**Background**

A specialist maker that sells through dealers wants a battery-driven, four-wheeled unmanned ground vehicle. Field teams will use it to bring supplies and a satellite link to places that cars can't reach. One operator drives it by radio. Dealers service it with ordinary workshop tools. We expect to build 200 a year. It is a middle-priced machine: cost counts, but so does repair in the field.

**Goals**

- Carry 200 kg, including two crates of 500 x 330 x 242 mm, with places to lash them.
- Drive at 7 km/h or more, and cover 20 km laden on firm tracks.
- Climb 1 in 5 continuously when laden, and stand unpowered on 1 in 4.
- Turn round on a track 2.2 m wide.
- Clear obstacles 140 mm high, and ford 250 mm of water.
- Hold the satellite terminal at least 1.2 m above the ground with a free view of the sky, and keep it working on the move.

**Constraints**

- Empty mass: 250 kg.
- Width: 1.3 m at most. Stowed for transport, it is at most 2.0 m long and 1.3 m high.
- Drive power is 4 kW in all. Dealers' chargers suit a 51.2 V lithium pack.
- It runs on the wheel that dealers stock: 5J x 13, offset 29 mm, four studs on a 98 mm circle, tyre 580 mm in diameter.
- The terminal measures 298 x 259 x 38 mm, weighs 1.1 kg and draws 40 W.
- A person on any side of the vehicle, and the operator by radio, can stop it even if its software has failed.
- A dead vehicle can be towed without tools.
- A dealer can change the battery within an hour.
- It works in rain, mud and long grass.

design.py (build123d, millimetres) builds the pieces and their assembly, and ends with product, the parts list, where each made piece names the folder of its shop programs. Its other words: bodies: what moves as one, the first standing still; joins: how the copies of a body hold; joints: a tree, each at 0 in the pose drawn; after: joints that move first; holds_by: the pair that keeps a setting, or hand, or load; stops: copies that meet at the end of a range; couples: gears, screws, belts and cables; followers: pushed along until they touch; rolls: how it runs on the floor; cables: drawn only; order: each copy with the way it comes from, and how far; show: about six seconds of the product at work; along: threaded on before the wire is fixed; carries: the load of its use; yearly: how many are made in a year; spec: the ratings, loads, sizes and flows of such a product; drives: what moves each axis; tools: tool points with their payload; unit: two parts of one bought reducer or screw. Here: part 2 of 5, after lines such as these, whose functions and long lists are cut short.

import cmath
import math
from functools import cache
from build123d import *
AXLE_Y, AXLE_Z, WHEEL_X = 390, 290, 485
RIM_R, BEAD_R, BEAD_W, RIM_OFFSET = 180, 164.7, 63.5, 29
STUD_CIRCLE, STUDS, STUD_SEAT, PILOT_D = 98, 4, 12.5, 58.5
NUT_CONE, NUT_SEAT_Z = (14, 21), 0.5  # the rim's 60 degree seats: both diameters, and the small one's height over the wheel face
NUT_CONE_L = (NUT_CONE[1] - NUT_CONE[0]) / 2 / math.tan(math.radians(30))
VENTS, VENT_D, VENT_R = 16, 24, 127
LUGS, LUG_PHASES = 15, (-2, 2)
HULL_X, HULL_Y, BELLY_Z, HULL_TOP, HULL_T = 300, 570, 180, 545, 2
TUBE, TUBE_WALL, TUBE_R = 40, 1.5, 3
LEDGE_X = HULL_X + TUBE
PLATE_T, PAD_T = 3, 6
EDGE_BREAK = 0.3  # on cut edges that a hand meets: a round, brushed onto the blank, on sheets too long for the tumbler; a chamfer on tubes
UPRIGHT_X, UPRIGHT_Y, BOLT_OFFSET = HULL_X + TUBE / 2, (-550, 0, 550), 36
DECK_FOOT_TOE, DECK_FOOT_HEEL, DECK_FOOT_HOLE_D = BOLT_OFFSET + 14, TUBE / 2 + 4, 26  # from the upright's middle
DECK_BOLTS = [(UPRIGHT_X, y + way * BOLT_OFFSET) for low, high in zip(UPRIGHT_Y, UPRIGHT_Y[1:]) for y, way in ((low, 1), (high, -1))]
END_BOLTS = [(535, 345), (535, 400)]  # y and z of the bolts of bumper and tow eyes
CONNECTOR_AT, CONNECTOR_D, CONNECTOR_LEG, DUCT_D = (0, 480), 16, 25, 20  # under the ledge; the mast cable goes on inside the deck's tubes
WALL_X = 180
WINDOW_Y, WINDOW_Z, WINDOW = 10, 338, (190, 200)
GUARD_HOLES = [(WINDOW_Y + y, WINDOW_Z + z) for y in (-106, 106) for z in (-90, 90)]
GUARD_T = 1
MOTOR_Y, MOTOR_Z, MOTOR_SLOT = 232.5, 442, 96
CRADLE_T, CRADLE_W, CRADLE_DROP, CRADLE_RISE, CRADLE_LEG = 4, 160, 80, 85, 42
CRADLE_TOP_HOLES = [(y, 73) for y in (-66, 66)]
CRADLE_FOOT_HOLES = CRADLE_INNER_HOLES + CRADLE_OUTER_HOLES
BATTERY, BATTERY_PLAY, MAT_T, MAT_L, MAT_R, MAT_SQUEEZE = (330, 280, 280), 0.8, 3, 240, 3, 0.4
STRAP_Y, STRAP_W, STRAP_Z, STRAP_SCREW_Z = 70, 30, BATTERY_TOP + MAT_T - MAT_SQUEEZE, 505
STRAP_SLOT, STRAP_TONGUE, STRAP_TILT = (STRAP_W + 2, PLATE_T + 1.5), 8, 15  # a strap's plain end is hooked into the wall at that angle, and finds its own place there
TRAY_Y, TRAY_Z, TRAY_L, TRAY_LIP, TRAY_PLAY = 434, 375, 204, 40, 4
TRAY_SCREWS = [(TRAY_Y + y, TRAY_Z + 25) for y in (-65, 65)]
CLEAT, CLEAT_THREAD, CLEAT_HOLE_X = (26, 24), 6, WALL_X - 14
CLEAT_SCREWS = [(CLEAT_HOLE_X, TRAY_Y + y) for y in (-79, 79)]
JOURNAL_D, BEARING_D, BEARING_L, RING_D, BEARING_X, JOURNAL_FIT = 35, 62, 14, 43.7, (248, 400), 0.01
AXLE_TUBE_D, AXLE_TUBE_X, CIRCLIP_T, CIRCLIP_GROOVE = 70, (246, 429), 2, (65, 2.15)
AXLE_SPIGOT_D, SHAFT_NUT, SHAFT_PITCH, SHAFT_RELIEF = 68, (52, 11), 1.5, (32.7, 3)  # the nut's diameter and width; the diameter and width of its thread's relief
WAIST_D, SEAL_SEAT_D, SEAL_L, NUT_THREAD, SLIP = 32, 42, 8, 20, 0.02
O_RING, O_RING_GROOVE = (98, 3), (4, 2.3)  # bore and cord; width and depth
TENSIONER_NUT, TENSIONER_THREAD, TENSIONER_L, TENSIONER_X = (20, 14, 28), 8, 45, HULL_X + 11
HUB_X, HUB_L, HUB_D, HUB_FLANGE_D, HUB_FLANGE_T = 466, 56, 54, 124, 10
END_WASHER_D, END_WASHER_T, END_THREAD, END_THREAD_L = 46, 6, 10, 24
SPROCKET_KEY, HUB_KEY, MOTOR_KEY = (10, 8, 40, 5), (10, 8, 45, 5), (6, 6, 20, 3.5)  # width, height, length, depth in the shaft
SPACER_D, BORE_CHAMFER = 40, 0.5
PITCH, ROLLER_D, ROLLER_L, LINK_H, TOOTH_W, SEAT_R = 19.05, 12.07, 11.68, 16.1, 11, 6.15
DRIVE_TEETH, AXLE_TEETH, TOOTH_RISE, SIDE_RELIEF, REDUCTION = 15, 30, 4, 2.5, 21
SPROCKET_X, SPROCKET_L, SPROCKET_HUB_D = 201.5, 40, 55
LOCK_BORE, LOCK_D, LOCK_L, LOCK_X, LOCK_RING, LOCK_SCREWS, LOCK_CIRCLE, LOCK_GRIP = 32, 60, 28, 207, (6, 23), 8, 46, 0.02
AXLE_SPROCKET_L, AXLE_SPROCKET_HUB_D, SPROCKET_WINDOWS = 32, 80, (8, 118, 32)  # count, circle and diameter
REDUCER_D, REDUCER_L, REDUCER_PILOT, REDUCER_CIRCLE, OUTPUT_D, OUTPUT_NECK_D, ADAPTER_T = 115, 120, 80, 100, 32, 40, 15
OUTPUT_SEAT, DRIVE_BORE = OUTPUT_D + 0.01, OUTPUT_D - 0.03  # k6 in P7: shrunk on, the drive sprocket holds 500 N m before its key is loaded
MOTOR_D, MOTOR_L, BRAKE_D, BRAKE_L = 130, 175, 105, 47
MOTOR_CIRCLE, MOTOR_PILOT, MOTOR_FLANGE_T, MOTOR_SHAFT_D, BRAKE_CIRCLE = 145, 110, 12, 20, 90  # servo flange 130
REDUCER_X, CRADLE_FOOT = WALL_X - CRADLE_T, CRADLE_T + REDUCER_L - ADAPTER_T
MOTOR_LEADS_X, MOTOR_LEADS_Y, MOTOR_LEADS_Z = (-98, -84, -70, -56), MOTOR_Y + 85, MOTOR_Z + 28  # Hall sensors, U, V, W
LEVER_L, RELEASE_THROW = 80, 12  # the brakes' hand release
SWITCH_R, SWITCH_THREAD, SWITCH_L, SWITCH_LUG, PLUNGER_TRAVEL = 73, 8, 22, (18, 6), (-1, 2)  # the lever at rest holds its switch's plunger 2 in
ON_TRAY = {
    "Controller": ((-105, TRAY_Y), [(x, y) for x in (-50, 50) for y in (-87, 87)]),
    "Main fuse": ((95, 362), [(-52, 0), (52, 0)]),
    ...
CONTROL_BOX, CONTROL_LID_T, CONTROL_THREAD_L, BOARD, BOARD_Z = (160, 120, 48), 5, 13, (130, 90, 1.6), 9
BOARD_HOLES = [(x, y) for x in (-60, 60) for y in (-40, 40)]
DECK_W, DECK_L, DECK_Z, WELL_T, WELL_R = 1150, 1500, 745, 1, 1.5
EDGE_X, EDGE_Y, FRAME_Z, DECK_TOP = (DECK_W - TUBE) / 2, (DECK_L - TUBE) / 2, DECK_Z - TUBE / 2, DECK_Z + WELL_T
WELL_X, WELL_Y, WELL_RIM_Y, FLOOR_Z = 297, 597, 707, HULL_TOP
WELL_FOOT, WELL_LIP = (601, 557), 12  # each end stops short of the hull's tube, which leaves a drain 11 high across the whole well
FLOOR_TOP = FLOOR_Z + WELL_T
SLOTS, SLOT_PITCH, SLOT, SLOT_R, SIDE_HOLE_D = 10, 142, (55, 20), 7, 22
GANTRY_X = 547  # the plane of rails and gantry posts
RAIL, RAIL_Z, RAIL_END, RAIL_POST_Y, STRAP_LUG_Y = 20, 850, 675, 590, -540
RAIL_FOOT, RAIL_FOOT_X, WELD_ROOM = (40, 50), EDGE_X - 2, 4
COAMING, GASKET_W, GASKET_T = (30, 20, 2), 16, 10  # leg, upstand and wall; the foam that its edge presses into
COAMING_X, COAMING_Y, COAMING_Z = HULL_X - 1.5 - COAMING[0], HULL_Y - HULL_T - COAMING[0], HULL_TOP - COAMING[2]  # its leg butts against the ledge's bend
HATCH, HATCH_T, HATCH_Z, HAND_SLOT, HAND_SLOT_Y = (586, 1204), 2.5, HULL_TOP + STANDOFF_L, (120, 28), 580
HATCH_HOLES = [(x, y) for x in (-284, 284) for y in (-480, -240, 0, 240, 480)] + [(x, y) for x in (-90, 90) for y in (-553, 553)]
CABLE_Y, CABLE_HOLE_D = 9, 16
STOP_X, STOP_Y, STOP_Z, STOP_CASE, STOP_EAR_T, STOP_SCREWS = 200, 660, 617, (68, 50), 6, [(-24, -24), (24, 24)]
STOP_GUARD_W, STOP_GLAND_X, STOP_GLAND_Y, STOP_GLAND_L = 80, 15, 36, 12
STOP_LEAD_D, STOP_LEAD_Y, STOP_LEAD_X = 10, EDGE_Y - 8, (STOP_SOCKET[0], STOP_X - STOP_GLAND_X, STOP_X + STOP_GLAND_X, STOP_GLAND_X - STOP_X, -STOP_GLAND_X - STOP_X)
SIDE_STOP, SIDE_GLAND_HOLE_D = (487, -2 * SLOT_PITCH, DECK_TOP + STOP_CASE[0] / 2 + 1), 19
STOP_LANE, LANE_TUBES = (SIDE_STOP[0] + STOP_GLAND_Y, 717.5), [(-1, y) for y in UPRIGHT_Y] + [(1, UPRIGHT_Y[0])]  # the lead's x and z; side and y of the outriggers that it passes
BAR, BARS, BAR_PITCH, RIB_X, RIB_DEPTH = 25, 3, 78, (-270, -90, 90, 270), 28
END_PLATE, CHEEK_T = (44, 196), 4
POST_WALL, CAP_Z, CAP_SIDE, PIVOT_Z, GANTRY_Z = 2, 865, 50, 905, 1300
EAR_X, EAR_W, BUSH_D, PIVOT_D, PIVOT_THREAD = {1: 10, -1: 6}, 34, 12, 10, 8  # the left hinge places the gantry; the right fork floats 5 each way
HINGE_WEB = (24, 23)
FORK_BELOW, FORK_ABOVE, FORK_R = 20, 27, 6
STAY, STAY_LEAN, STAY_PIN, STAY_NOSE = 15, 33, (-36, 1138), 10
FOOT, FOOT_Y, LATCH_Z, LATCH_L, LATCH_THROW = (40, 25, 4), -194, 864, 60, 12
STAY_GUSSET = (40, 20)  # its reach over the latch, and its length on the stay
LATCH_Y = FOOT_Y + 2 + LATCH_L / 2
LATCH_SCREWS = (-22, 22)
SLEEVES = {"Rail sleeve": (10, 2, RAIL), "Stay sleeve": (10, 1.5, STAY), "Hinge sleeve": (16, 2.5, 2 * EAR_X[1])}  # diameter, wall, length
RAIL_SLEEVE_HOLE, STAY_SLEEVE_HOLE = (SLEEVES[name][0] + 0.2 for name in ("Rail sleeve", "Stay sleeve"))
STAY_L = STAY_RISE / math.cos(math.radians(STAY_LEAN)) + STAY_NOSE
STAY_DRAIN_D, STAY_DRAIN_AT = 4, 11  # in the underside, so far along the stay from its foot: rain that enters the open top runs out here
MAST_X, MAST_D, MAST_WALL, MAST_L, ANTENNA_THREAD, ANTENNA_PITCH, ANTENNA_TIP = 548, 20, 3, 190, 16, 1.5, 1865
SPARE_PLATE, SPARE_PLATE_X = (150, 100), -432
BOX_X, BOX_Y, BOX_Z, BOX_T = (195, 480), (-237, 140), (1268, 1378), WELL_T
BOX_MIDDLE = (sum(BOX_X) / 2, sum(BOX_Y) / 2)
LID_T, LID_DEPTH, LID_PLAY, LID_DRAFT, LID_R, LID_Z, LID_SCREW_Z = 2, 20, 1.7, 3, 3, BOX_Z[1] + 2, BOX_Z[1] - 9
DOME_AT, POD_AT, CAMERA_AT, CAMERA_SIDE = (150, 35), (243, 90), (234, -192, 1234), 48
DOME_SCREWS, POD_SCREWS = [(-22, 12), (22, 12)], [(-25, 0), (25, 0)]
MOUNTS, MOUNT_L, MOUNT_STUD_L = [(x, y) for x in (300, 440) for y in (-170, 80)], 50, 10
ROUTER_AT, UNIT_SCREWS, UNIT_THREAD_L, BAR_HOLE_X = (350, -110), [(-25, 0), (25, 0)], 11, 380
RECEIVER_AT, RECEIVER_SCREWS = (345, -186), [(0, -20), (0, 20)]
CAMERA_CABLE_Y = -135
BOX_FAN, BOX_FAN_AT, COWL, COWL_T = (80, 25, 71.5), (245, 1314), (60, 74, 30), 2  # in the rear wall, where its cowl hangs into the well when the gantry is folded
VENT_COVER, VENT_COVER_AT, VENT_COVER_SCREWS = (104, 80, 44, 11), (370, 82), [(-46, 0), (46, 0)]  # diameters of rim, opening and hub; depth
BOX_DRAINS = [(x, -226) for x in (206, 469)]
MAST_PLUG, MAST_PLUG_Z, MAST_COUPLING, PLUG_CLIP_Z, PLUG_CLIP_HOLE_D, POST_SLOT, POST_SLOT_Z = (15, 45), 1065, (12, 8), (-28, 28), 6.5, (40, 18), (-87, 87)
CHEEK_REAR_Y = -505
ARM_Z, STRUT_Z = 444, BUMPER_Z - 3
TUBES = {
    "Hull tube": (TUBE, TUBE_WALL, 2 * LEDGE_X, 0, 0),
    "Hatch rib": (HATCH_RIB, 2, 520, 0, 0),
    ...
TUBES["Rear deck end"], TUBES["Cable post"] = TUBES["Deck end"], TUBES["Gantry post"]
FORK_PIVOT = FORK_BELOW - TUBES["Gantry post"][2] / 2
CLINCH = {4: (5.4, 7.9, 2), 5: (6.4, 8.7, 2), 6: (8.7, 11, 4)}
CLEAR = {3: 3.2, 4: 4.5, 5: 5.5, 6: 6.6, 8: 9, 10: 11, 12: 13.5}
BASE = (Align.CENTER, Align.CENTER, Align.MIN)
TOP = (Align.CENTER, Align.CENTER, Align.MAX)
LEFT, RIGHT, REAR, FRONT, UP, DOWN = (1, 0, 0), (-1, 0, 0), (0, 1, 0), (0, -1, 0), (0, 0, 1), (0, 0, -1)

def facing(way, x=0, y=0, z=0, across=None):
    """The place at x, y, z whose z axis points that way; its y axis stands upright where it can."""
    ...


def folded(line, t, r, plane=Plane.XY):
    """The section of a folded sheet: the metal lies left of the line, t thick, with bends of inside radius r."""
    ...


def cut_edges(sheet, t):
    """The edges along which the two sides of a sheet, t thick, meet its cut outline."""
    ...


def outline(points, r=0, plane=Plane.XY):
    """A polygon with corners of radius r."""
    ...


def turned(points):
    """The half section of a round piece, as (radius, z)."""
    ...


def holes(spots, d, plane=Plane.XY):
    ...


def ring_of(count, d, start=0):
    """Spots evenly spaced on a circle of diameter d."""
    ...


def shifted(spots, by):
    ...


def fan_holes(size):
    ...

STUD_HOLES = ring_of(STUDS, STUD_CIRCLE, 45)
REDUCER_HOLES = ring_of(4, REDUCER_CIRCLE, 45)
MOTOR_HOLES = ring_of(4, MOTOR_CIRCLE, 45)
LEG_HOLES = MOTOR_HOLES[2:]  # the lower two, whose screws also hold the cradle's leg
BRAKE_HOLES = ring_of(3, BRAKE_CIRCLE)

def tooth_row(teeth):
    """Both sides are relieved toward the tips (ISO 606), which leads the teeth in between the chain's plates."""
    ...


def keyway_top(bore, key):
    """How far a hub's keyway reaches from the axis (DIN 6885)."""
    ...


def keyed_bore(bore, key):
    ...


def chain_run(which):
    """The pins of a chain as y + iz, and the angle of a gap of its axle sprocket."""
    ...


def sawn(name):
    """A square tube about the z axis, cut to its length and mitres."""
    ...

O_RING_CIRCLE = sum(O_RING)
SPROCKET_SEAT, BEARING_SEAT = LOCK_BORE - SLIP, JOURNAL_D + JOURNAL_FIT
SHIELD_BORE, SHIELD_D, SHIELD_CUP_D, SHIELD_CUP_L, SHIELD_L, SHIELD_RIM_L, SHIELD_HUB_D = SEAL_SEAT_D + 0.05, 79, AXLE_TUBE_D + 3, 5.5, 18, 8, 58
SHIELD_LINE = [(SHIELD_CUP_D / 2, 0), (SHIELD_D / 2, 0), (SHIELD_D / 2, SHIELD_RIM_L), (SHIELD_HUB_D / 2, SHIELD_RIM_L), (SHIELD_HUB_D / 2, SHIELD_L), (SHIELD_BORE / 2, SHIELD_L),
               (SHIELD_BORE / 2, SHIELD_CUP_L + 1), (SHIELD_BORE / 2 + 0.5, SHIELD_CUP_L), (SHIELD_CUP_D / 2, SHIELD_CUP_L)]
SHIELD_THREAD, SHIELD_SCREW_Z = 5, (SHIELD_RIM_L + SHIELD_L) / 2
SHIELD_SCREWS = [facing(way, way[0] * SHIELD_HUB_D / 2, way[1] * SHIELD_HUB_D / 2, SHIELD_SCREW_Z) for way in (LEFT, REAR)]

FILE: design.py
@cache
def make_grass_shield():
    """Turns with the shaft, and laps over the tube's end; two set screws hold it, so that it comes off for a new seal."""
    with BuildPart() as shield:
        revolve(turned(SHIELD_LINE))
        with Locations(*SHIELD_SCREWS):
            Cylinder(SHIELD_THREAD / 2, SHIELD_HUB_D / 2, align=TOP, mode=Mode.SUBTRACT)
    return shield.part


@cache
def make_drive_sprocket():
    """Two rows of teeth in line, one for each chain."""
    r = DRIVE_BORE / 2
    with BuildPart() as sprocket:
        Cylinder(SPROCKET_HUB_D / 2, SPROCKET_L, align=BASE)
        with Locations((0, 0, 0), (0, 0, SPROCKET_L - TOOTH_W)):
            add(tooth_row(DRIVE_TEETH))
        revolve(turned([(0, 0), (r + BORE_CHAMFER, 0), (r, BORE_CHAMFER), (r, SPROCKET_L - BORE_CHAMFER), (r + BORE_CHAMFER, SPROCKET_L), (0, SPROCKET_L)]), mode=Mode.SUBTRACT)
        Box(keyway_top(OUTPUT_D, SPROCKET_KEY), SPROCKET_KEY[0], SPROCKET_L, align=(Align.MIN, Align.CENTER, Align.MIN), mode=Mode.SUBTRACT)
    return sprocket.part


@cache
def make_motor_cradle():
    """A U that holds the reducer at both ends; its origin lies on the motor's axis, in the face that bears on the inner wall."""
    line = [(-CRADLE_FOOT, CRADLE_LEG - CRADLE_DROP), (-CRADLE_FOOT, -CRADLE_DROP), (0, -CRADLE_DROP), (0, CRADLE_RISE)]
    with BuildPart() as cradle:
        extrude(folded(line, CRADLE_T, CRADLE_T, Plane.XZ), amount=CRADLE_W / 2, both=True)
        with BuildSketch(Plane.YZ):
            Circle(REDUCER_PILOT / 2 + 0.15)
            with Locations(*REDUCER_HOLES):
                Circle(5.25)
            with Locations(*CRADLE_TOP_HOLES):
                Circle(CLEAR[8] / 2)
        extrude(amount=-CRADLE_T, mode=Mode.SUBTRACT)
        with BuildSketch(Plane.YZ.offset(-CRADLE_FOOT)):
            Circle(REDUCER_D / 2 + 1)
            with Locations(*LEG_HOLES):
                Circle(CLEAR[8] / 2)
        extrude(amount=CRADLE_T, mode=Mode.SUBTRACT)
        with BuildSketch(Plane.XY.offset(-CRADLE_DROP)):
            with Locations(*CRADLE_FOOT_HOLES):
                Circle(CLEAR[8] / 2)
            with Locations((-CRADLE_FOOT / 2, 0)):
                RectangleRounded(64, 104, 20)
        extrude(amount=CRADLE_T, mode=Mode.SUBTRACT)
    return cradle.part


TENSIONER_HOLE_X = TENSIONER_X - HULL_X - TENSIONER_NUT[0] / 2


@cache
def make_tensioner_nut():
    """Welded to skin and pad; its bolt jacks the axle outward, and is reached between the wheels."""
    with BuildPart() as nut:
        Box(*TENSIONER_NUT)
        with Locations(facing(REAR, TENSIONER_HOLE_X)):
            Hole(TENSIONER_THREAD / 2)
    return nut.part


@cache
def make_chain_guard():
    with BuildPart() as guard:
        with BuildSketch():
            RectangleRounded(WINDOW[0] + 40, WINDOW[1] + 24, 8)
            with Locations(*shifted(GUARD_HOLES, (-WINDOW_Y, -WINDOW_Z))):
                Circle(CLEAR[5] / 2, mode=Mode.SUBTRACT)
        extrude(amount=GUARD_T)
    return guard.part


# ---------------------------------------------------------------- battery fittings, trays and board

@cache
def make_battery_strap():
    """Its plain end goes through a slot in one wall, and its ear is screwed to the other."""
    ear = STRAP_SCREW_Z - STRAP_Z
    with BuildPart() as strap:
        extrude(folded([(-WALL_X - STRAP_TONGUE, 0), (WALL_X, 0), (WALL_X, ear + 16)], PLATE_T, PLATE_T, Plane.XZ), amount=STRAP_W / 2, both=True)
        with BuildSketch(Plane.YZ):
            with Locations((0, ear)):
                SlotCenterToCenter(6, CLEAR[6], rotation=90)
        extrude(amount=WALL_X, mode=Mode.SUBTRACT)
    return strap.part


@cache
def make_battery_pad():
    with BuildPart() as pad:
        with BuildSketch():
            RectangleRounded(MAT_L, STRAP_W, MAT_R)
        extrude(amount=MAT_T)
    return pad.part


def tray_holes(*units):
    return [spot for unit in units for spot in shifted(ON_TRAY[unit][1], ON_TRAY[unit][0])]


REAR_UNITS = ("Controller", "Main fuse", "Contactor", "Fuse block", "Return bar", "Precharge resistor", "Precharge relay", "Converter")
REAR_TRAY_HOLES = tray_holes(*REAR_UNITS)
FRONT_TRAY_HOLES = [(-x, -y) for x, y in tray_holes("Controller")] + tray_holes("Control box")


def tray(spots):
    """Aluminium; its lip leads the controller's heat into the inner wall. Its other edge stops short of the other wall, and lies on two cleats with slots over them."""
    with BuildPart() as shelf:
        extrude(folded([(-WALL_X, TRAY_LIP), (-WALL_X, 0), (WALL_X - TRAY_PLAY, 0)], PLATE_T, 4, Plane.XZ), amount=TRAY_L / 2, both=True)
        extrude(holes(shifted(TRAY_SCREWS, (-TRAY_Y, -TRAY_Z)), CLEAR[6], Plane.YZ), amount=-WALL_X, mode=Mode.SUBTRACT)
        with BuildSketch():
            with Locations(*shifted(spots, (0, -TRAY_Y))):
                Circle(CLINCH[5][0] / 2)
            with Locations(*shifted(CLEAT_SCREWS, (0, -TRAY_Y))):
                SlotCenterToCenter(TRAY_PLAY, CLEAR[6])
        extrude(amount=PLATE_T, mode=Mode.SUBTRACT)
    return shelf.part


def make_rear_tray():
    return tray(REAR_TRAY_HOLES)


def make_front_tray():
    """It lies turned half round."""
    return tray([(-x, -y) for x, y in FRONT_TRAY_HOLES])


@cache
def make_tray_cleat():
    """Welded to the inner wall; its origin lies on its tapped hole, in the face that carries the tray."""
    with BuildPart() as cleat:
        with Locations((WALL_X - CLEAT_HOLE_X, 0, 0)):
            Box(*CLEAT, PAD_T, align=(Align.MAX, Align.CENTER, Align.MAX))
        Hole(CLEAT_THREAD / 2)
    return cleat.part


def make_control_board():
    with BuildPart() as board:
        with BuildSketch():
            Rectangle(*BOARD[:2])
            with Locations(*BOARD_HOLES):
                Circle(CLEAR[3] / 2, mode=Mode.SUBTRACT)
        extrude(amount=BOARD[2])
    return board.part


# ---------------------------------------------------------------- deck

@cache
def make_well_pan(edge_break=EDGE_BREAK):
    """A sloping end of the cargo well, with a lip on the deck frame and one that stiffens it over the drain."""
    y, z = WELL_FOOT
    with BuildPart() as pan:
        extrude(folded([(y + WELL_LIP, z), (y, z), (WELL_RIM_Y, DECK_Z), (DECK_L / 2 - 2, DECK_Z)], WELL_T, WELL_R, Plane.YZ), amount=WELL_X, both=True)
        if edge_break:
            fillet(cut_edges(pan.part, WELL_T), edge_break)
    return pan.part


@cache
def make_well_side(edge_break=EDGE_BREAK):
    """Bolting flange, wall of the well, and one half of the flat deck, which is notched so that stub and rail feet stand on the frame itself."""
    wall_x, bend = WELL_X + WELL_T, WELL_R + WELL_T
    low, high = FLOOR_Z + bend + WELL_T, DECK_TOP - bend - WELL_T  # the sloping ends begin clear of the bends
    with BuildPart() as side:
        extrude(folded([(DECK_W / 2 - 2, DECK_Z), (wall_x, DECK_Z), (wall_x, FLOOR_TOP), (LEDGE_X, FLOOR_TOP)][::-1], WELL_T, WELL_R, Plane.XZ), amount=DECK_L / 2 - 2, both=True)
        for way in (-1, 1):
            cut = [(WELL_Y, FLOOR_Z), (WELL_Y, low), (WELL_RIM_Y, high), (WELL_RIM_Y, DECK_TOP), (DECK_L, DECK_TOP), (DECK_L, FLOOR_Z)]
            extrude(outline([(way * y, z) for y, z in cut], plane=Plane.YZ), amount=WELL_X + bend + 1, dir=LEFT, mode=Mode.SUBTRACT)
            with Locations((LEDGE_X, way * (WELL_Y + DECK_L / 2), FLOOR_Z)):
                Box(2 * TUBE + 20, DECK_L, 2 * WELL_T, mode=Mode.SUBTRACT)
        extrude(holes(DECK_BOLTS, CLEAR[10], Plane.XY.offset(FLOOR_Z)), amount=WELL_T, mode=Mode.SUBTRACT)
        extrude(holes([(UPRIGHT_X, 0)], DUCT_D, Plane.XY.offset(FLOOR_Z)), amount=WELL_T, mode=Mode.SUBTRACT)
        extrude(holes([(STOP_LANE[0], SIDE_STOP[1] + k * STOP_GLAND_X) for k in (-1, 1)], SIDE_GLAND_HOLE_D, Plane.XY.offset(DECK_Z)), amount=WELL_T, mode=Mode.SUBTRACT)
        with BuildSketch(Plane.XY.offset(DECK_Z)):
            for x, y, w in ((GANTRY_X - TUBE / 2, 0, TUBE), *[(RAIL_FOOT_X - RAIL_FOOT[0] / 2, way * RAIL_POST_Y, RAIL_FOOT[1]) for way in (-1, 1)]):
                with Locations((x - WELD_ROOM, y)):
                    RectangleRounded(2 * TUBE, w + 2 * WELD_ROOM, WELD_ROOM, align=(Align.MIN, Align.CENTER))
        extrude(amount=WELL_T, mode=Mode.SUBTRACT)
        if edge_break:
            fillet(cut_edges(side.part, WELL_T), edge_break)
    return side.part


@cache
def make_deck_side():
    """Its outer wall, +x, has the tie-down slots; the mast cable comes in from the outrigger, and rises into the stub."""
    with BuildPart() as tube:
        add(sawn("Deck side"))
        with BuildSketch(Plane.YZ.offset(TUBE / 2)):
            with GridLocations(0, SLOT_PITCH, 1, SLOTS):
                RectangleRounded(SLOT[1], SLOT[0], SLOT_R)
        extrude(amount=-2 * TUBE_WALL, mode=Mode.SUBTRACT)
        extrude(holes([(0, 0)], SIDE_HOLE_D, Plane.YZ), amount=TUBE, both=True, mode=Mode.SUBTRACT)
        extrude(holes([(GANTRY_X - EDGE_X, 0)], CABLE_HOLE_D, Plane.XZ), amount=TUBE, mode=Mode.SUBTRACT)
    return tube.part


def deck_end(name, below, sides):
    """The leads of the stop buttons run inside it, and pass its lower and its inner wall"""
    with BuildPart() as tube:
        add(sawn(name))
        extrude(holes([(STOP_LEAD_Y - EDGE_Y, x) for x in below], STOP_LEAD_D, Plane.XZ), amount=TUBE, mode=Mode.SUBTRACT)
        extrude(holes([(STOP_LANE[1] - FRAME_Z, s * STOP_LANE[0]) for s in sides], STOP_LEAD_D, Plane.YZ), amount=-TUBE, mode=Mode.SUBTRACT)
    return tube.part


def make_deck_end():
    return deck_end("Deck end", (-STOP_GLAND_X, STOP_GLAND_X), (-1, 1))


def make_rear_deck_end():
    return deck_end("Rear deck end", STOP_LEAD_X, (-1,))


SLOPE = Vector(0, WELL_RIM_Y - WELL_FOOT[0], DECK_Z - WELL_FOOT[1]).normalized()


@cache
def make_stop_guard():
    """Carries a stop button's case on its web; its cheeks are welded to the well's slope and under the deck's end. The origin lies behind the button"""
    t, w, top, reach = HULL_T, STOP_GUARD_W / 2, DECK_Z - TUBE - STOP_Z, DECK_L / 2 - STOP_Y
    on_slope = lambda z: (WELL_FOOT[1] - STOP_Z + (STOP_Y + z - WELL_FOOT[0]) * SLOPE.Z / SLOPE.Y, z)
    with BuildPart() as guard:
        extrude(folded([(-w, reach), (-w, -t), (w, -t), (w, reach)], t, t, Plane.XZ.offset(-top)), amount=top + w)
        with BuildSketch(Plane.YZ):
            add(outline([on_slope(-t), (on_slope(-t)[0], 2 * t), on_slope(2 * t), on_slope(reach), (on_slope(reach)[0], -t)]))
            add(outline([(-w, reach), (-w, reach - 14), (14 - w, reach)]))
            with Locations((0, STOP_CASE[1] / 2 + 8)):
                RectangleRounded(48, 42, 10)
        extrude(amount=w, both=True, mode=Mode.SUBTRACT)
        extrude(holes(STOP_SCREWS, CLINCH[4][0]), amount=-t, mode=Mode.SUBTRACT)
    return guard.part


@cache
def make_side_guard():
    """Stands on the flat deck under a side rail, and carries a stop button upside down. The origin lies behind the button"""
    t, w, foot, reach = HULL_T, STOP_GUARD_W / 2, SIDE_STOP[2] - DECK_TOP, DECK_W / 2 - SIDE_STOP[0]
    with BuildPart() as guard:
        extrude(folded([(-w, reach), (-w, -t), (w, -t), (w, reach)], t, t, Plane.XZ.offset(-foot)), amount=2 * foot)
        extrude(outline([(-foot, reach), (-foot, reach - 14), (14 - foot, reach)], plane=Plane.YZ), amount=w, both=True, mode=Mode.SUBTRACT)
        extrude(holes(STOP_SCREWS, CLINCH[4][0]), amount=-t, mode=Mode.SUBTRACT)
    return guard.part


OUTRIGGER_HOLE_Z = (TUBE - TUBES["Outrigger"][2]) / 2


@cache
def make_outrigger():
    """The hole over its upright vents the weld, and passes the mast cable; the small ones near its end pass the stop buttons' lead."""
    with BuildPart() as tube:
        add(sawn("Outrigger"))
        extrude(holes([(0, OUTRIGGER_HOLE_Z)], SIDE_HOLE_D, Plane.XZ), amount=TUBE, mode=Mode.SUBTRACT)
        extrude(holes([(STOP_LANE[1] - FRAME_Z, STOP_LANE[0] - HULL_X - TUBES["Outrigger"][2] / 2)], STOP_LEAD_D, Plane.YZ), amount=TUBE, both=True, mode=Mode.SUBTRACT)
    return tube.part


@cache
def make_upright():
    return sawn("Upright")


@cache
def make_corner_foot():
    """Takes its upright's pull to a deck bolt, past the well's thin flange"""
    with BuildPart() as foot:
        with BuildSketch():
            with Locations((0, -DECK_FOOT_HEEL)):
                RectangleRounded(TUBE, DECK_FOOT_HEEL + DECK_FOOT_TOE, TUBE_R, align=(Align.CENTER, Align.MIN))
            with Locations((0, BOLT_OFFSET)):
                Circle(CLEAR[10] / 2, mode=Mode.SUBTRACT)
        extrude(amount=PAD_T)
    return foot.part


@cache
def make_middle_foot():
    """Has a bolt at each end; the mast cable's grommet lies in its middle"""
    with BuildPart() as foot:
        with BuildSketch():
            RectangleRounded(TUBE, 2 * DECK_FOOT_TOE, TUBE_R)
            Circle(DECK_FOOT_HOLE_D / 2, mode=Mode.SUBTRACT)
            with GridLocations(0, 2 * BOLT_OFFSET, 1, 2):
                Circle(CLEAR[10] / 2, mode=Mode.SUBTRACT)
        extrude(amount=PAD_T)
    return foot.part


@cache
def make_stub():
    return sawn("Stub")


LATCH_HOLES = [LATCH_Y + y + (RAIL_END + TUBE / 2) / 2 for y in LATCH_SCREWS]


@cache
def make_front_rail():
    with BuildPart() as rail:
        add(sawn("Front rail"))
        extrude(holes([(0, z) for z in LATCH_HOLES], RAIL_SLEEVE_HOLE, Plane.XZ), amount=RAIL, both=True, mode=Mode.SUBTRACT)
    return rail.part


def sleeve(name):
    """Welded in, so that a screw can't crush the walls that it passes"""
    d, wall, length = SLEEVES[name]
    with BuildPart() as tube:
        Cylinder(d / 2, length)
        Hole(d / 2 - wall)
    return tube.part


@cache
def make_rail_sleeve():
    return sleeve("Rail sleeve")


@cache
def make_rear_rail():
    return sawn("Rear rail")


@cache
def make_rail_post():
    return sawn("Rail post")


@cache
def make_rail_foot():
    """Spreads a post's load to both walls of the deck's side tube"""
    with BuildPart() as foot:
        with BuildSketch():
            RectangleRounded(*RAIL_FOOT, 3)
        extrude(amount=PLATE_T)
    return foot.part


@cache
def make_gusset():
    with BuildPart() as gusset:
        extrude(outline([(5, 0), (62, 0), (62, 6), (6, 62), (0, 62), (0, 5)]), amount=PLATE_T / 2, both=True)
    return gusset.part


@cache
def make_strap_lug():
    with BuildPart() as lug:
        with BuildSketch():
            RectangleRounded(42, 36, 5)
            with Locations((0, 9)):
                SlotOverall(28, 9, mode=Mode.SUBTRACT)
        extrude(amount=HULL_T / 2, both=True)
    return lug.part


@cache
def make_foot_keeper():
    """Keeps the stay's foot on the latch's bolt"""
    with BuildPart() as keeper:
        with BuildSketch():
            RectangleRounded(RAIL - 6, 20, 2)
        extrude(amount=PLATE_T)
    return keeper.part


@cache
def make_hinge_cap():
    with BuildPart() as cap:
        with BuildSketch():
            RectangleRounded(CAP_SIDE, CAP_SIDE, 3)
            with Locations((0, CABLE_Y)):
                Circle(CABLE_HOLE_D / 2, mode=Mode.SUBTRACT)
        extrude(amount=PLATE_T)
    return cap.part


@cache
def make_hinge_ear():
    with BuildPart() as ear:
        with BuildSketch():
            Circle(EAR_W / 2)
            Rectangle(EAR_W, PIVOT_Z - CAP_Z, align=(Align.CENTER, Align.MAX))
            Circle(BUSH_D / 2, mode=Mode.SUBTRACT)
        extrude(amount=PAD_T / 2, both=True)
    return ear.part


@cache
def make_hinge_web():
    with BuildPart() as web:
        Box(*HINGE_WEB, PLATE_T, align=(Align.CENTER, Align.MIN, Align.MIN))
    return web.part


def make_hinge_sleeve():
    return sleeve("Hinge sleeve")


def make_hatch(edge_break=EDGE_BREAK):
    """The floor of the well; its ribs lie on the inner walls. Lifted by its hand slots, it opens battery, drives, chains and electrics"""
    with BuildPart() as hatch:
        with BuildSketch():
            RectangleRounded(*HATCH, 12)
            with GridLocations(0, 2 * HAND_SLOT_Y, 1, 2):
                SlotOverall(*HAND_SLOT, mode=Mode.SUBTRACT)
        extrude(amount=HATCH_T)
        if edge_break:
            fillet(hatch.edges().filter_by(Plane.XY), edge_break)
        extrude(holes(HATCH_HOLES, CLEAR[6]), amount=HATCH_T, mode=Mode.SUBTRACT)
    return hatch.part


@cache
def make_hatch_rib():
    return sawn("Hatch rib")


HATCH_GASKET = [(2 * COAMING_X + COAMING[2] + way * GASKET_W, 2 * COAMING_Y + COAMING[2] + way * GASKET_W, 3) for way in (1, -1)]


def make_hatch_gasket():
    """Glued under the hatch; the coaming's edge presses 3 deep into it, and the stand-offs let it go no further"""
    with BuildPart() as gasket:
        with BuildSketch():
            RectangleRounded(*HATCH_GASKET[0])
            RectangleRounded(*HATCH_GASKET[1], mode=Mode.SUBTRACT)
        extrude(amount=-GASKET_T)
    return gasket.part


# ---------------------------------------------------------------- bumper

@cache
def make_bumper_bar():
    return sawn("Bumper bar")


@cache
def make_bumper_arm():
    return sawn("Bumper arm")


@cache
def make_bumper_strut():
    return sawn("Bumper strut")


@cache
def make_bumper_end():
    with BuildPart() as plate:
        with BuildSketch():
            RectangleRounded(*END_PLATE, 2)
        extrude(amount=CHEEK_T / 2, both=True)
    return plate.part

@cache
def make_bumper_rib():
    """Stands behind the bars, and is notched for each."""
    with BuildPart() as rib:
        with BuildSketch():
            with Locations((BAR / 2 - 8, 0)):
                Rectangle(RIB_DEPTH + 8, (BARS - 1) * BAR_PITCH + BAR, align=(Align.MIN, Align.CENTER))
            with GridLocations(0, BAR_PITCH, 1, BARS):
                Rectangle(BAR, BAR + 0.4, mode=Mode.SUBTRACT)
        extrude(amount=CHEEK_T / 2, both=True)
    return rib.part


@cache
def make_bumper_cheek():
    """Lies on the hull's side, and carries arm and strut"""
    (y, low), (_, high) = END_BOLTS
    middle = (low + high) / 2
    with BuildPart() as cheek:
        with BuildSketch():
            RectangleRounded(2 * (y + CHEEK_REAR_Y + 6), 2 * (ARM_Z + TUBE / 2 + 6 - middle), 8)
            with GridLocations(0, high - low, 1, 2):
                Circle(CLEAR[12] / 2, mode=Mode.SUBTRACT)
        extrude(amount=CHEEK_T / 2, both=True)
    return cheek.part


# ---------------------------------------------------------------- gantry

PIVOT_HOLE = PIVOT_D + 0.2


@cache
def make_gantry_post():
    """Front and rear wall are cut away at the foot, which leaves a fork."""
    with BuildPart() as post:
        add(sawn("Gantry post"))
        with BuildSketch(Plane.XZ):
            with Locations((0, FORK_PIVOT + FORK_ABOVE)):
                RectangleRounded(TUBE - 2 * POST_WALL, 100, FORK_R, align=(Align.CENTER, Align.MAX))
        extrude(amount=TUBE, both=True, mode=Mode.SUBTRACT)
        chamfer(post.edges().group_by(Axis.Z)[0], EDGE_BREAK)
        extrude(holes([(0, FORK_PIVOT)], PIVOT_HOLE, Plane.YZ), amount=TUBE, both=True, mode=Mode.SUBTRACT)
    return post.part


PLUG_ON_POST = FORK_PIVOT + MAST_PLUG_Z - PIVOT_Z


def make_cable_post():
    """The left post; either half of the mast plug passes the slots in its rear wall"""
    with BuildPart() as post:
        add(make_gantry_post())
        with BuildSketch(Plane.XZ):
            with Locations(*[(0, PLUG_ON_POST + z) for z in POST_SLOT_Z]):
                SlotOverall(*POST_SLOT, rotation=90)
            with Locations(*[(0, PLUG_ON_POST + z) for z in PLUG_CLIP_Z]):
                Circle(PLUG_CLIP_HOLE_D / 2)
        extrude(amount=-TUBE, mode=Mode.SUBTRACT)
    return post.part


BAR_TOP_HOLES, BAR_TOP_HOLE_D, BAR_SIDE_HOLE_D = (DOME_AT[0], MAST_X), 10, 18


def make_crossbar():
    """+x is its top; the cables run inside it."""
    with BuildPart() as bar:
        add(sawn("Crossbar"))
        extrude(holes([(0, z) for z in BAR_TOP_HOLES], BAR_TOP_HOLE_D, Plane.YZ), amount=TUBE, mode=Mode.SUBTRACT)
        extrude(holes([(0, BAR_HOLE_X)], BAR_SIDE_HOLE_D, Plane.XZ), amount=TUBE, both=True, mode=Mode.SUBTRACT)
    return bar.part


@cache
def make_stay():
    with BuildPart() as stay:
        add(sawn("Stay"))
        extrude(holes([(0, STAY_L / 2 - STAY_NOSE)], STAY_SLEEVE_HOLE, Plane.XZ), amount=STAY, both=True, mode=Mode.SUBTRACT)
        extrude(holes([(0, STAY_DRAIN_AT - STAY_L / 2)], STAY_DRAIN_D, Plane.YZ), amount=STAY, mode=Mode.SUBTRACT)
    return stay.part


@cache
def make_stay_sleeve():
    return sleeve("Stay sleeve")


FOOT_SLOT = (14, 9.5)


@cache
def make_stay_foot():
    """A length of angle: its sole stands on the rail, and the latch's bolt enters a slot across its heel."""
    sole, heel, t = FOOT
    with BuildPart() as foot:
        extrude(outline([(0, 0), (sole, 0), (sole, t), (t, t), (t, heel), (0, heel)]), amount=RAIL / 2, both=True)
        with BuildSketch(Plane.YZ):
            with Locations((LATCH_Z - RAIL_Z, 0)):
                SlotOverall(*FOOT_SLOT, rotation=90)
        extrude(amount=t, mode=Mode.SUBTRACT)
    return foot.part


@cache
def make_stay_lug():
    with BuildPart() as lug:
        with BuildSketch():
            Circle(12)
            Rectangle(-STAY_PIN[0] - TUBE / 2, 24, align=(Align.MIN, Align.CENTER))
            Circle(CLEAR[6] / 2, mode=Mode.SUBTRACT)
        extrude(amount=PLATE_T / 2, both=True)
    return lug.part


@cache
def make_stay_gusset():
    """Ties the foot's heel to the stay, and stands over the latch; its origin is the corner in which they meet."""
    reach, length = STAY_GUSSET
    top = cmath.rect(length, math.radians(90 - STAY_LEAN))
    with BuildPart() as gusset:
        extrude(outline([(0, 0), (reach, 0), (reach, PLATE_T), (top.real, top.imag)]), amount=PLATE_T / 2, both=True)
    return gusset.part


def make_spare_plate():
    """Takes a further unit on four M5 screws."""
    with BuildPart() as plate:
        with BuildSketch():
            RectangleRounded(*SPARE_PLATE, 3)
            with GridLocations(SPARE_PLATE[0] - 20, SPARE_PLATE[1] - 18, 2, 2):
                Circle(CLEAR[5] / 2, mode=Mode.SUBTRACT)
        extrude(amount=PLATE_T)
    return plate.part


MAST_THREAD_L = 16


def make_mast():
    with BuildPart() as mast:
        Cylinder(MAST_D / 2, MAST_L, align=BASE)
        Hole(MAST_D / 2 - MAST_WALL)
        with Locations((0, 0, MAST_L)):
            Cylinder(ANTENNA_THREAD / 2, MAST_THREAD_L, align=TOP, mode=Mode.SUBTRACT)
    return mast.part


def box_pan(line, floor_holes, wall_y):
    """Half of the box's floor with its end wall; the origin lies under the box's middle, on the crossbar's centre plane."""
    with BuildPart() as pan:
        extrude(folded(line, BOX_T, WELL_R, Plane.YZ), amount=(BOX_X[1] - BOX_X[0]) / 2 - BOX_T, both=True)
        for d, spots in floor_holes:
            extrude(holes(shifted(spots, (-BOX_MIDDLE[0], 0)), d), amount=BOX_T, mode=Mode.SUBTRACT)
        extrude(holes([(0, LID_SCREW_Z - BOX_Z[0])], CLINCH[4][0], Plane.XZ.offset(-wall_y)), amount=BOX_T, both=True, mode=Mode.SUBTRACT)
    return pan.part


BOX_H = BOX_Z[1] - BOX_Z[0]


def make_box_front():
    floor = [(CLEAR[5], [m for m in MOUNTS if m[1] < 0]), (CLEAR[4], shifted(UNIT_SCREWS, ROUTER_AT) + shifted(RECEIVER_SCREWS, RECEIVER_AT)), (10, [(CAMERA_AT[0], CAMERA_CABLE_Y)]), (5, BOX_DRAINS)]
    return box_pan([(BOX_Y[0], BOX_H), (BOX_Y[0], 0), (-TUBE / 2, 0)], floor, BOX_Y[0])


def make_box_rear():
    """The fan blows in through its wall, and the air leaves through its floor"""
    floor = [(CLEAR[5], [m for m in MOUNTS if m[1] > 0]), (CLEAR[4], shifted(VENT_COVER_SCREWS, VENT_COVER_AT) + shifted(POD_SCREWS, POD_AT)), (12, [POD_AT]), (VENT_COVER[1], [VENT_COVER_AT])]
    with BuildPart() as pan:
        add(box_pan([(TUBE / 2, 0), (BOX_Y[1], 0), (BOX_Y[1], BOX_H)], floor, BOX_Y[1]))
        with BuildSketch(Plane.XZ.offset(-BOX_Y[1])):
            with Locations((BOX_FAN_AT[0] - BOX_MIDDLE[0], BOX_FAN_AT[1] - BOX_Z[0])):
                RectangleRounded(COWL[0] - 4, COWL[1] - 8, 10)
                with Locations(*fan_holes(BOX_FAN)):
                    Circle(CLEAR[4] / 2)
        extrude(amount=BOX_T, mode=Mode.SUBTRACT)
    return pan.part


@cache
def make_box_side(edge_break=EDGE_BREAK):
    with BuildPart() as side:
        with BuildSketch():
            with Locations((BOX_MIDDLE[1], BOX_H / 2)):
                Rectangle(BOX_Y[1] - BOX_Y[0], BOX_H)
            Rectangle(TUBE + 0.4, 2 * (GANTRY_Z - BOX_Z[0]), mode=Mode.SUBTRACT)
        extrude(amount=BOX_T / 2, both=True)
        if edge_break:
            fillet(cut_edges(side.part, BOX_T), edge_break)
    return side.part


def lid_form(skin, depth=LID_DEPTH):
    """The room under the lid, grown by skin."""
    w, l = (b - a + 2 * (LID_PLAY + skin) for a, b in (BOX_X, BOX_Y))
    flare = 2 * (depth + skin) * math.tan(math.radians(LID_DRAFT))
    with BuildPart() as form:
        with BuildSketch(Plane.XY.offset(-depth)):
            Rectangle(w + flare, l + flare)
        with BuildSketch(Plane.XY.offset(skin)):
            Rectangle(w, l)
        loft(ruled=True)
        fillet([edge for edge in form.edges() if edge.center().Z > 1 - depth], LID_R + skin)
    return form.part


def make_box_lid():
    """Plastic, so that the terminal sees the sky through it."""
    with BuildPart() as lid:
        add(lid_form(LID_T))
        add(lid_form(0), mode=Mode.SUBTRACT)
        extrude(holes([(0, LID_SCREW_Z - LID_Z)], CLEAR[4], Plane.XZ), amount=BOX_Y[1] - BOX_Y[0], both=True, mode=Mode.SUBTRACT)
    return lid.part


LID_GASKET = [(BOX_X[1] - BOX_X[0] - less, BOX_Y[1] - BOX_Y[0] - less, 2) for less in (-2, 16)]


def make_lid_gasket():
    with BuildPart() as gasket:
        with BuildSketch():
            RectangleRounded(*LID_GASKET[0])
            RectangleRounded(*LID_GASKET[1], mode=Mode.SUBTRACT)
        extrude(amount=-MAT_T)
    return gasket.part


def make_dome_bracket():
    """Lies on the crossbar beside the box, with a tab down the bar's front; its origin is ahead of the dome's middle, over the bar's."""
    t, front, reach = HULL_T, -TUBE / 2, BOX_X[0] - DOME_AT[0] - 1
    with BuildPart() as bracket:
        with Locations((reach - 14, 0, 0)):
            add(extrude(folded([(front, 4 - TUBE), (front, 0), (0, 0)], t, t, Plane.YZ), amount=14, both=True, mode=Mode.PRIVATE))
        with BuildSketch():
            with Locations((0, front + 5)):
                RectangleRounded(2 * reach, DOME_AT[1] + 50, 0.5, align=(Align.CENTER, Align.MIN))
        extrude(amount=t)
        extrude(holes(shifted(DOME_SCREWS, (0, DOME_AT[1])), CLEAR[4]), amount=t, mode=Mode.SUBTRACT)
        extrude(holes([(0, 0)], BAR_TOP_HOLE_D), amount=t, mode=Mode.SUBTRACT)
    return bracket.part


def make_camera_bracket():
    """Its origin lies on the axis about which the camera is aimed."""
    w, top = CAMERA_SIDE / 2, BOX_Z[0] - CAMERA_AT[2] - HULL_T
    with BuildPart() as bracket:
        extrude(folded([(-w, -24), (-w, top), (w, top), (w, -24)], HULL_T, HULL_T, Plane.XZ), amount=28, both=True)
        for way in (-1, 1):
            extrude(outline([(way * 28, 10), (way * 28, -24), (way * 16, -24)], plane=Plane.YZ), amount=CAMERA_SIDE, both=True, mode=Mode.SUBTRACT)
        extrude(holes([(0, 0)], CLEAR[4], Plane.YZ), amount=CAMERA_SIDE, both=True, mode=Mode.SUBTRACT)
    return bracket.part


# ---------------------------------------------------------------- bought: wheels and drive

@cache
def make_rim():
    """Steel wheel 5J x 13; +z is its outer side. Its valve is left off"""
    band = [(RIM_R, -73), (RIM_R - 2, -BEAD_W), (BEAD_R, -BEAD_W), (BEAD_R, -40), (158, -30), (147, -8), (147, 30), (BEAD_R, 42), (BEAD_R, BEAD_W), (RIM_R - 2, BEAD_W), (RIM_R, 73)]
    disc = [(PILOT_D / 2, RIM_OFFSET), (66, RIM_OFFSET), (80, 42), (98, 61), (110, 61), (142.5, 28), (142.5, 6)]
    with BuildPart() as rim:
        revolve(folded(band, 2.3, 3, Plane.XZ))
        revolve(folded(disc, 3.5, 6, Plane.XZ))
        extrude(holes(ring_of(VENTS, 2 * VENT_R), VENT_D, Plane.XY.offset(RIM_OFFSET)), amount=50, mode=Mode.SUBTRACT)
        small, large = (d / 2 for d in NUT_CONE)
        with Locations(*[(x, y, RIM_OFFSET) for x, y in STUD_HOLES]):
            Cone(large + 6, large + 1.5, NUT_SEAT_Z + NUT_CONE_L, align=BASE)
            Cylinder(small, NUT_SEAT_Z, align=BASE, mode=Mode.SUBTRACT)
            with Locations((0, 0, NUT_SEAT_Z)):
                Cone(small, large, NUT_CONE_L, align=BASE, mode=Mode.SUBTRACT)
    return rim.part


@cache
def make_tyre():
    """Chevron lugs, staggered from side to side; their noses meet the ground first when driving forward."""
    crest = [(-48, -92), (-18, -48), (34, -6), (59, -3), (46, -27), (-2, -60), (-28, -92)]
    root = [(-56, -92), (-25, -43), (30, 2), (68, 2), (52, -34), (4, -65), (-19, -92)]
    with BuildPart() as lug:
        for r, points in ((226, root), (AXLE_Z + 2, crest)):
            with BuildSketch(Plane.YZ.offset(r)):
                with BuildLine():
                    for k in (0, 2, 4):
                        ThreePointArc(*points[k:k + 3])
                    Line(points[-1], points[0])
                make_face()
        loft(ruled=True)
        with BuildSketch(Plane.XZ):
            with BuildLine():
                ThreePointArc((270, -79), (AXLE_Z, 0), (270, 79))
                Polyline((270, 79), (200, 79), (200, -79), (270, -79))
            make_face()
        revolve(mode=Mode.INTERSECT)
    with BuildPart() as tyre:
        with BuildSketch(Plane.XZ):
            with BuildLine():
                for w in (1, -1):
                    Polyline((BEAD_R, 0), (BEAD_R, w * (BEAD_W - 3)), (BEAD_R + 3, w * BEAD_W), (RIM_R - 1, w * BEAD_W), (RIM_R + 2, w * 73))
                    ThreePointArc((RIM_R + 2, w * 73), (210, w * 86), (235, w * 85))
                    Polyline((235, w * 85), (237, w * 87), (240, w * 86), (241, w * 83), (252, w * 70))
                ThreePointArc((252, 70), (267, 0), (252, -70))
            make_face()
        revolve()
        rows = ((4, lug.part), (4 + 180 / LUGS, lug.part.mirror(Plane.XY)))
        add([Rot(0, 0, first + k * 360 / LUGS) * bar for first, bar in rows for k in range(LUGS)], clean=False)
        with BuildSketch(Plane.XZ):
            with BuildLine():
                for w in (1, -1):
                    Polyline((150, 0), (150, w * 51), (170, w * 51), (RIM_R + 4, w * 58))
                    ThreePointArc((RIM_R + 4, w * 58), (218, w * 78), (246, w * 62))
                ThreePointArc((246, 62), (258, 0), (246, -62))
            make_face()
        revolve(mode=Mode.SUBTRACT, clean=False)
    return tyre.part


@cache
def make_wheel_stud():
    with BuildPart() as stud:
        seat = (STUD_SEAT + 0.05) / 2
        revolve(turned([(0, -4), (9, -4), (9, 0), (seat, 0), (seat, HUB_FLANGE_T - 1), (6, HUB_FLANGE_T - 0.5), (6, 33), (5, 34), (0, 34)]))
    return stud.part


WHEEL_NUT_L = 17


@cache
def make_wheel_nut():
    with BuildPart() as nut:
        Cone(NUT_CONE[0] / 2, NUT_CONE[1] / 2, NUT_CONE_L, align=BASE)
        with Locations((0, 0, NUT_CONE_L)):
            add(hexagon(19, WHEEL_NUT_L - NUT_CONE_L))
        Hole(6)
    return nut.part


BALL_ROW = (27, 4)  # its radius, and how far it keeps from either face


@cache
def make_bearing_race():
    """The outer ring with its seals."""
    r, inside, (row, rim) = BEARING_D / 2, RING_D / 2 + 0.05, BALL_ROW
    with BuildPart() as race:
        revolve(turned([(inside, 0), (r - 0.6, 0), (r, 0.6), (r, BEARING_L - 0.6), (r - 0.6, BEARING_L), (inside, BEARING_L), (inside, BEARING_L - rim), (row, BEARING_L - rim), (row, rim), (inside, rim)]))
    return race.part


@cache
def make_bearing_ring():
    """The inner ring, with the row of balls drawn as a collar"""
    r, outside, row, rim = JOURNAL_D / 2, RING_D / 2, BALL_ROW[0] - 0.05, BALL_ROW[1] + 0.05
    with BuildPart() as ring:
        revolve(turned([(r, 1), (r + 1, 0), (outside, 0), (outside, rim), (row, rim), (row, BEARING_L - rim), (outside, BEARING_L - rim), (outside, BEARING_L), (r + 1, BEARING_L), (r, BEARING_L - 1)]))
    return ring.part


@cache
def make_circlip():
    """Its eyes are left off"""
    with BuildPart() as clip:
        with BuildSketch():
            Circle(CIRCLIP_GROOVE[0] / 2)
            with Locations((0, 1)):
                Circle(CIRCLIP_GROOVE[0] / 2 - 4.5, mode=Mode.SUBTRACT)
            Rectangle(16, BEARING_D, align=(Align.CENTER, Align.MIN), mode=Mode.SUBTRACT)
        extrude(amount=CIRCLIP_T)
    return clip.part


@cache
def make_shaft_seal():
    lip, outer, back = SEAL_SEAT_D / 2 - 0.3, BEARING_D / 2, SEAL_L - 2
    with BuildPart() as seal:
        revolve(turned([(outer, 0), (outer, SEAL_L), (lip, SEAL_L), (lip + 1.2, back), (lip, 2), (lip + 1, 0.5), (lip + 3, 0.5), (lip + 3, back), (outer - 1.5, back), (outer - 1.5, 0)]))
    return seal.part


@cache
def make_o_ring():
    with BuildPart() as ring:
        Torus(O_RING_CIRCLE / 2, O_RING[1] / 2)
    return ring.part


@cache
def make_key(size):
    """DIN 6885 A; it lies along z, on the plane x = 0."""
    with BuildPart() as key:
        with BuildSketch(Plane.YZ):
            SlotOverall(size[2], size[0], rotation=90)
        extrude(amount=size[1])
    return key.part


@cache
def make_sprocket_key():
    """DIN 6885 B, with square ends; its length has the standard's minus tolerance, and washer and keyseat shut it in."""
    width, height, length, _ = SPROCKET_KEY
    with BuildPart() as key:
        Box(height, width, length - 0.2, align=(Align.MIN, Align.CENTER, Align.CENTER))
    return key.part


@cache
def make_axle_sprocket():
    count, circle, d = SPROCKET_WINDOWS
    with BuildPart() as sprocket:
        add(tooth_row(AXLE_TEETH))
        Cylinder(AXLE_SPROCKET_HUB_D / 2, AXLE_SPROCKET_L, align=BASE)
        extrude(holes(ring_of(count, circle), d), amount=TOOTH_W, mode=Mode.SUBTRACT)
        Hole(LOCK_D / 2)
        chamfer(sprocket.edges().filter_by(GeomType.CIRCLE).filter_by(lambda edge: abs(edge.radius - LOCK_D / 2) < 0.01), BORE_CHAMFER)
    return sprocket.part


@cache
def make_locking_assembly():
    """As tightened; its two slit cones and its screws are drawn in one"""
    bore, r, (near, far) = (SPROCKET_SEAT - LOCK_GRIP) / 2, (LOCK_D + LOCK_GRIP) / 2, LOCK_RING
    with BuildPart() as lock:
        revolve(turned([(bore, 0), (r - 0.5, 0), (r - 0.5, near - 1), (r - 6, near - 1), (r - 6, near), (r, near), (r, far - 0.5), (r - 0.5, far), (r - 10, far), (r - 10, LOCK_L),
                        (bore + 0.5, LOCK_L), (bore, LOCK_L - 0.5)]))
        with PolarLocations(LOCK_CIRCLE / 2, LOCK_SCREWS):
            add(make_cap_screw(6, 4), rotation=(180, 0, 0))
    return lock.part


@cache
def make_shaft_nut():
    """Its face is relieved, so that it bears on the inner ring alone."""
    (d, width), r = SHAFT_NUT, JOURNAL_D / 2
    with BuildPart() as nut:
        revolve(turned([(r, 0), (RING_D / 2 - 0.35, 0), (d / 2, 2), (d / 2, width - 4), (d / 2 - 3, width), (r, width)]))
        with PolarLocations(d / 2, 4):
            Box(5, 6, width, align=BASE, mode=Mode.SUBTRACT)
    return nut.part


@cache
def make_chain(which):
    """Rollers and plates, as the chain lies on its sprockets; the origin is on the motor's axis."""
    pins = [p - complex(MOTOR_Y, MOTOR_Z) for p in chain_run(which)[0]]
    links = [Location((((a + b) / 2).real, ((a + b) / 2).imag, 0), math.degrees(cmath.phase(b - a))) for a, b in zip(pins, pins[1:] + pins[:1])]
    with BuildPart() as chain:
        extrude(holes([(p.real, p.imag) for p in pins], ROLLER_D), amount=ROLLER_L / 2, both=True)
        for first, height, t in ((0, LINK_H, 1.8), (1, LINK_H - 1, 1.8)):
            with BuildSketch(*[Plane.XY.offset(way * (ROLLER_L / 2 + (first + 0.5) * t) - t / 2) for way in (-1, 1)]):
                with Locations(*links[first::2]):
                    SlotCenterToCenter(PITCH, height)
            extrude(amount=t)
    return chain.part


def motor_flange(z, t, hole):
    with BuildPart() as flange:
        with BuildSketch(Plane.XY.offset(z)):
            RectangleRounded(MOTOR_D, MOTOR_D, 14)
            with Locations(*MOTOR_HOLES):
                Circle(hole / 2, mode=Mode.SUBTRACT)
        extrude(amount=t)
    return flange.part


@cache
def make_reducer_case():
    """Reducer, motor and brake share one origin: their axis, in the reducer's mounting face."""
    r, end, pilot = REDUCER_D / 2, -REDUCER_L, MOTOR_PILOT / 2 + 0.02
    with BuildPart() as case:
        revolve(turned([(0, CRADLE_T), (REDUCER_PILOT / 2 - 1, CRADLE_T), (REDUCER_PILOT / 2, CRADLE_T - 1), (REDUCER_PILOT / 2, 0), (r, 0), (r, -25), (r - 4, -28), (r - 4, -60), (r, -63), (r, end), (0, end)]))
        add(motor_flange(end, ADAPTER_T, 8))
        revolve(turned([(0, end), (pilot + 0.5, end), (pilot, end + 0.5), (pilot, end + 4), (17.55, end + 4), (17.55, end + 8), (24.05, end + 8), (24.05, end + 16), (17.55, end + 16),
                        (17.55, end + 20), (46, end + 20), (46, -55), (OUTPUT_NECK_D / 2 + 0.05, -55), (OUTPUT_NECK_D / 2 + 0.05, CRADLE_T), (0, CRADLE_T)]), mode=Mode.SUBTRACT)
        extrude(holes(REDUCER_HOLES, 10), amount=-20, mode=Mode.SUBTRACT)
        with Locations(facing(REAR, 0, r - 1, -85)):  # breather, uppermost
            Cylinder(6, 10, align=BASE)
    return case.part


@cache
def make_reducer_input():
    """Hollow shaft with its bearing, the eccentric and the cycloid discs, whose lobes aren't drawn"""
    end = -REDUCER_L
    with BuildPart() as shaft:
        revolve(turned([(0, -65), (10, -65), (10, -76.5), (42, -76.5), (42, end + 28), (17.5, end + 28), (17.5, end + 15.9), (24, end + 15.9), (24, end + 8.1), (17.5, end + 8.1),
                        (17.5, end + 4), (0, end + 4)]))
        extrude(Plane.XY.offset(end) * keyed_bore(MOTOR_SHAFT_D, MOTOR_KEY), amount=34, mode=Mode.SUBTRACT)
    return shaft.part


OUTPUT_SHOULDER = SPROCKET_X - REDUCER_X
OUTPUT_END = OUTPUT_SHOULDER + SPROCKET_L - 1


@cache
def make_reducer_output():
    with BuildPart() as shaft:
        r = OUTPUT_SEAT / 2
        revolve(turned([(10.05, -75), (44, -75), (44, -55.2), (OUTPUT_NECK_D / 2, -55.2), (OUTPUT_NECK_D / 2, OUTPUT_SHOULDER), (r, OUTPUT_SHOULDER), (r, OUTPUT_END - 1), (r - 1, OUTPUT_END),
                        (END_THREAD / 2, OUTPUT_END), (END_THREAD / 2, OUTPUT_END - END_THREAD_L), (0, OUTPUT_END - END_THREAD_L), (0, -64), (10.05, -64)]))
        with BuildSketch(Plane.YZ.offset(OUTPUT_D / 2 - SPROCKET_KEY[3])):
            with Locations((0, OUTPUT_SHOULDER + SPROCKET_L / 2)):
                SlotCenterToCenter(SPROCKET_KEY[2], SPROCKET_KEY[0], rotation=90)
        extrude(amount=OUTPUT_NECK_D / 2, mode=Mode.SUBTRACT)
    return shaft.part


MOTOR_END = -REDUCER_L - MOTOR_L
MOTOR_KEYS_Z = (19 - REDUCER_L, MOTOR_END - 14)


@cache
def make_motor_stator():
    """Finned housing, windings, Hall sensors and the lead box."""
    r, front, bore = MOTOR_D / 2, -REDUCER_L, MOTOR_SHAFT_D / 2 + 0.05
    with BuildPart() as stator:
        with BuildSketch(Plane.XY.offset(front - MOTOR_FLANGE_T)):
            Circle(r - 6)
            with PolarLocations(r - 4, 24):
                Rectangle(7.6, 4)
        extrude(amount=MOTOR_FLANGE_T + 15 - MOTOR_L)
        add(motor_flange(front, -MOTOR_FLANGE_T, CLEAR[8]))
        with Locations((0, 0, front)):
            Cylinder(MOTOR_PILOT / 2, 3, align=BASE)
        with Locations((0, 0, MOTOR_END)):
            Cylinder(r, 15, align=BASE)
        with Locations((MOTOR_LEADS_Y - MOTOR_Y, MOTOR_LEADS_Z - MOTOR_Z, sum(MOTOR_LEADS_X) / 4 - REDUCER_X)):
            with Locations((-8, 0, 0)):
                Box(34, 26, 54, align=(Align.MAX, Align.CENTER, Align.CENTER))
            with Locations(*[facing(LEFT, 0, 0, x - sum(MOTOR_LEADS_X) / 4) for x in MOTOR_LEADS_X]):
                Cylinder(5.5, 8, align=TOP)
        revolve(turned([(0, front + 3), (bore, front + 3), (bore, front - 15), (52, front - 15), (52, front - 30), (33, front - 30), (33, MOTOR_END + 30), (44, MOTOR_END + 30),
                        (44, MOTOR_END + 15), (bore, MOTOR_END + 15), (bore, MOTOR_END), (0, MOTOR_END)]), mode=Mode.SUBTRACT)
        extrude(holes(BRAKE_HOLES, 5, Plane.XY.offset(MOTOR_END)), amount=10, mode=Mode.SUBTRACT)
    return stator.part


@cache
def make_motor_rotor():
    """Magnet rotor; one end of its shaft drives the reducer, the other carries the brake's disc."""
    front, r = -REDUCER_L, (MOTOR_SHAFT_D - SLIP) / 2
    with BuildPart() as rotor:
        revolve(turned([(0, front + 32), (r - 1, front + 32), (r, front + 31), (r, front - 15.1), (13, front - 15.1), (13, front - 30), (32.3, front - 30), (32.3, MOTOR_END + 30),
                        (13, MOTOR_END + 30), (13, MOTOR_END + 15.1), (r, MOTOR_END + 15.1), (r, MOTOR_END - 26), (r - 1, MOTOR_END - 27), (0, MOTOR_END - 27)]))
        with Locations(*[(MOTOR_SHAFT_D / 2 - MOTOR_KEY[3], 0, z) for z in MOTOR_KEYS_Z]):
            add(make_key(MOTOR_KEY), mode=Mode.SUBTRACT)
    return rotor.part


BRAKE_LEAD_X, LEVER_Z = REDUCER_X + MOTOR_END - BRAKE_L + 9, MOTOR_END - 14


@cache
def make_brake_body():
    """Friction plate, armature, springs and coil, and the lug for the switch that watches its hand release."""
    r, end = BRAKE_D / 2, MOTOR_END - BRAKE_L
    with BuildPart() as brake:
        revolve(turned([(19, MOTOR_END), (r, MOTOR_END), (r, end + 2), (r - 2, end), (0, end), (0, MOTOR_END - 29), (19, MOTOR_END - 29), (19, MOTOR_END - 16), (40, MOTOR_END - 16),
                        (40, MOTOR_END - 8), (19, MOTOR_END - 8)]))
        extrude(holes(BRAKE_HOLES, CLEAR[5], Plane.XY.offset(end)), amount=BRAKE_L, mode=Mode.SUBTRACT)
        with Locations(facing(LEFT, r - 1, 0, BRAKE_LEAD_X - REDUCER_X)):
            Cylinder(6, 6, align=BASE)
        with Locations(*[facing((way, 0, 0), way * (r - 4), 0, LEVER_Z) for way in (-1, 1)]):
            Cylinder(3.05, 5, align=BASE, mode=Mode.SUBTRACT)
        with BuildSketch(Plane.XY.offset(MOTOR_END)):
            with Locations((0, r - 2)):
                Rectangle(SWITCH_LUG[0], SWITCH_R - r + 2, align=(Align.CENTER, Align.MIN))
            with Locations((0, SWITCH_R)):
                Circle(SWITCH_LUG[0] / 2)
                Circle(SWITCH_THREAD / 2, mode=Mode.SUBTRACT)
        extrude(amount=-SWITCH_LUG[1])
    return brake.part


@cache
def make_brake_lever():
    """The hand release: a yoke that lifts the armature against its springs."""
    r = BRAKE_D / 2
    with BuildPart() as lever:
        with BuildSketch(Plane.XY.offset(LEVER_Z)):
            Circle(r + 7)
            Rectangle(8, LEVER_L + 5, align=(Align.CENTER, Align.MIN))
            Circle(r + 3, mode=Mode.SUBTRACT)
            with Locations((0, -6)):
                Rectangle(2 * BRAKE_D, BRAKE_D, align=(Align.CENTER, Align.MAX), mode=Mode.SUBTRACT)
        extrude(amount=5, both=True)
        with Locations(*[facing((way, 0, 0), way * (r - 3.9), 0, LEVER_Z) for way in (-1, 1)]):
            Cylinder(3, 9, align=BASE)
    return lever.part


PLUNGER_TIP, PLUNGER_COLLAR = MOTOR_END - LEVER_Z - 5, (-7, -5)
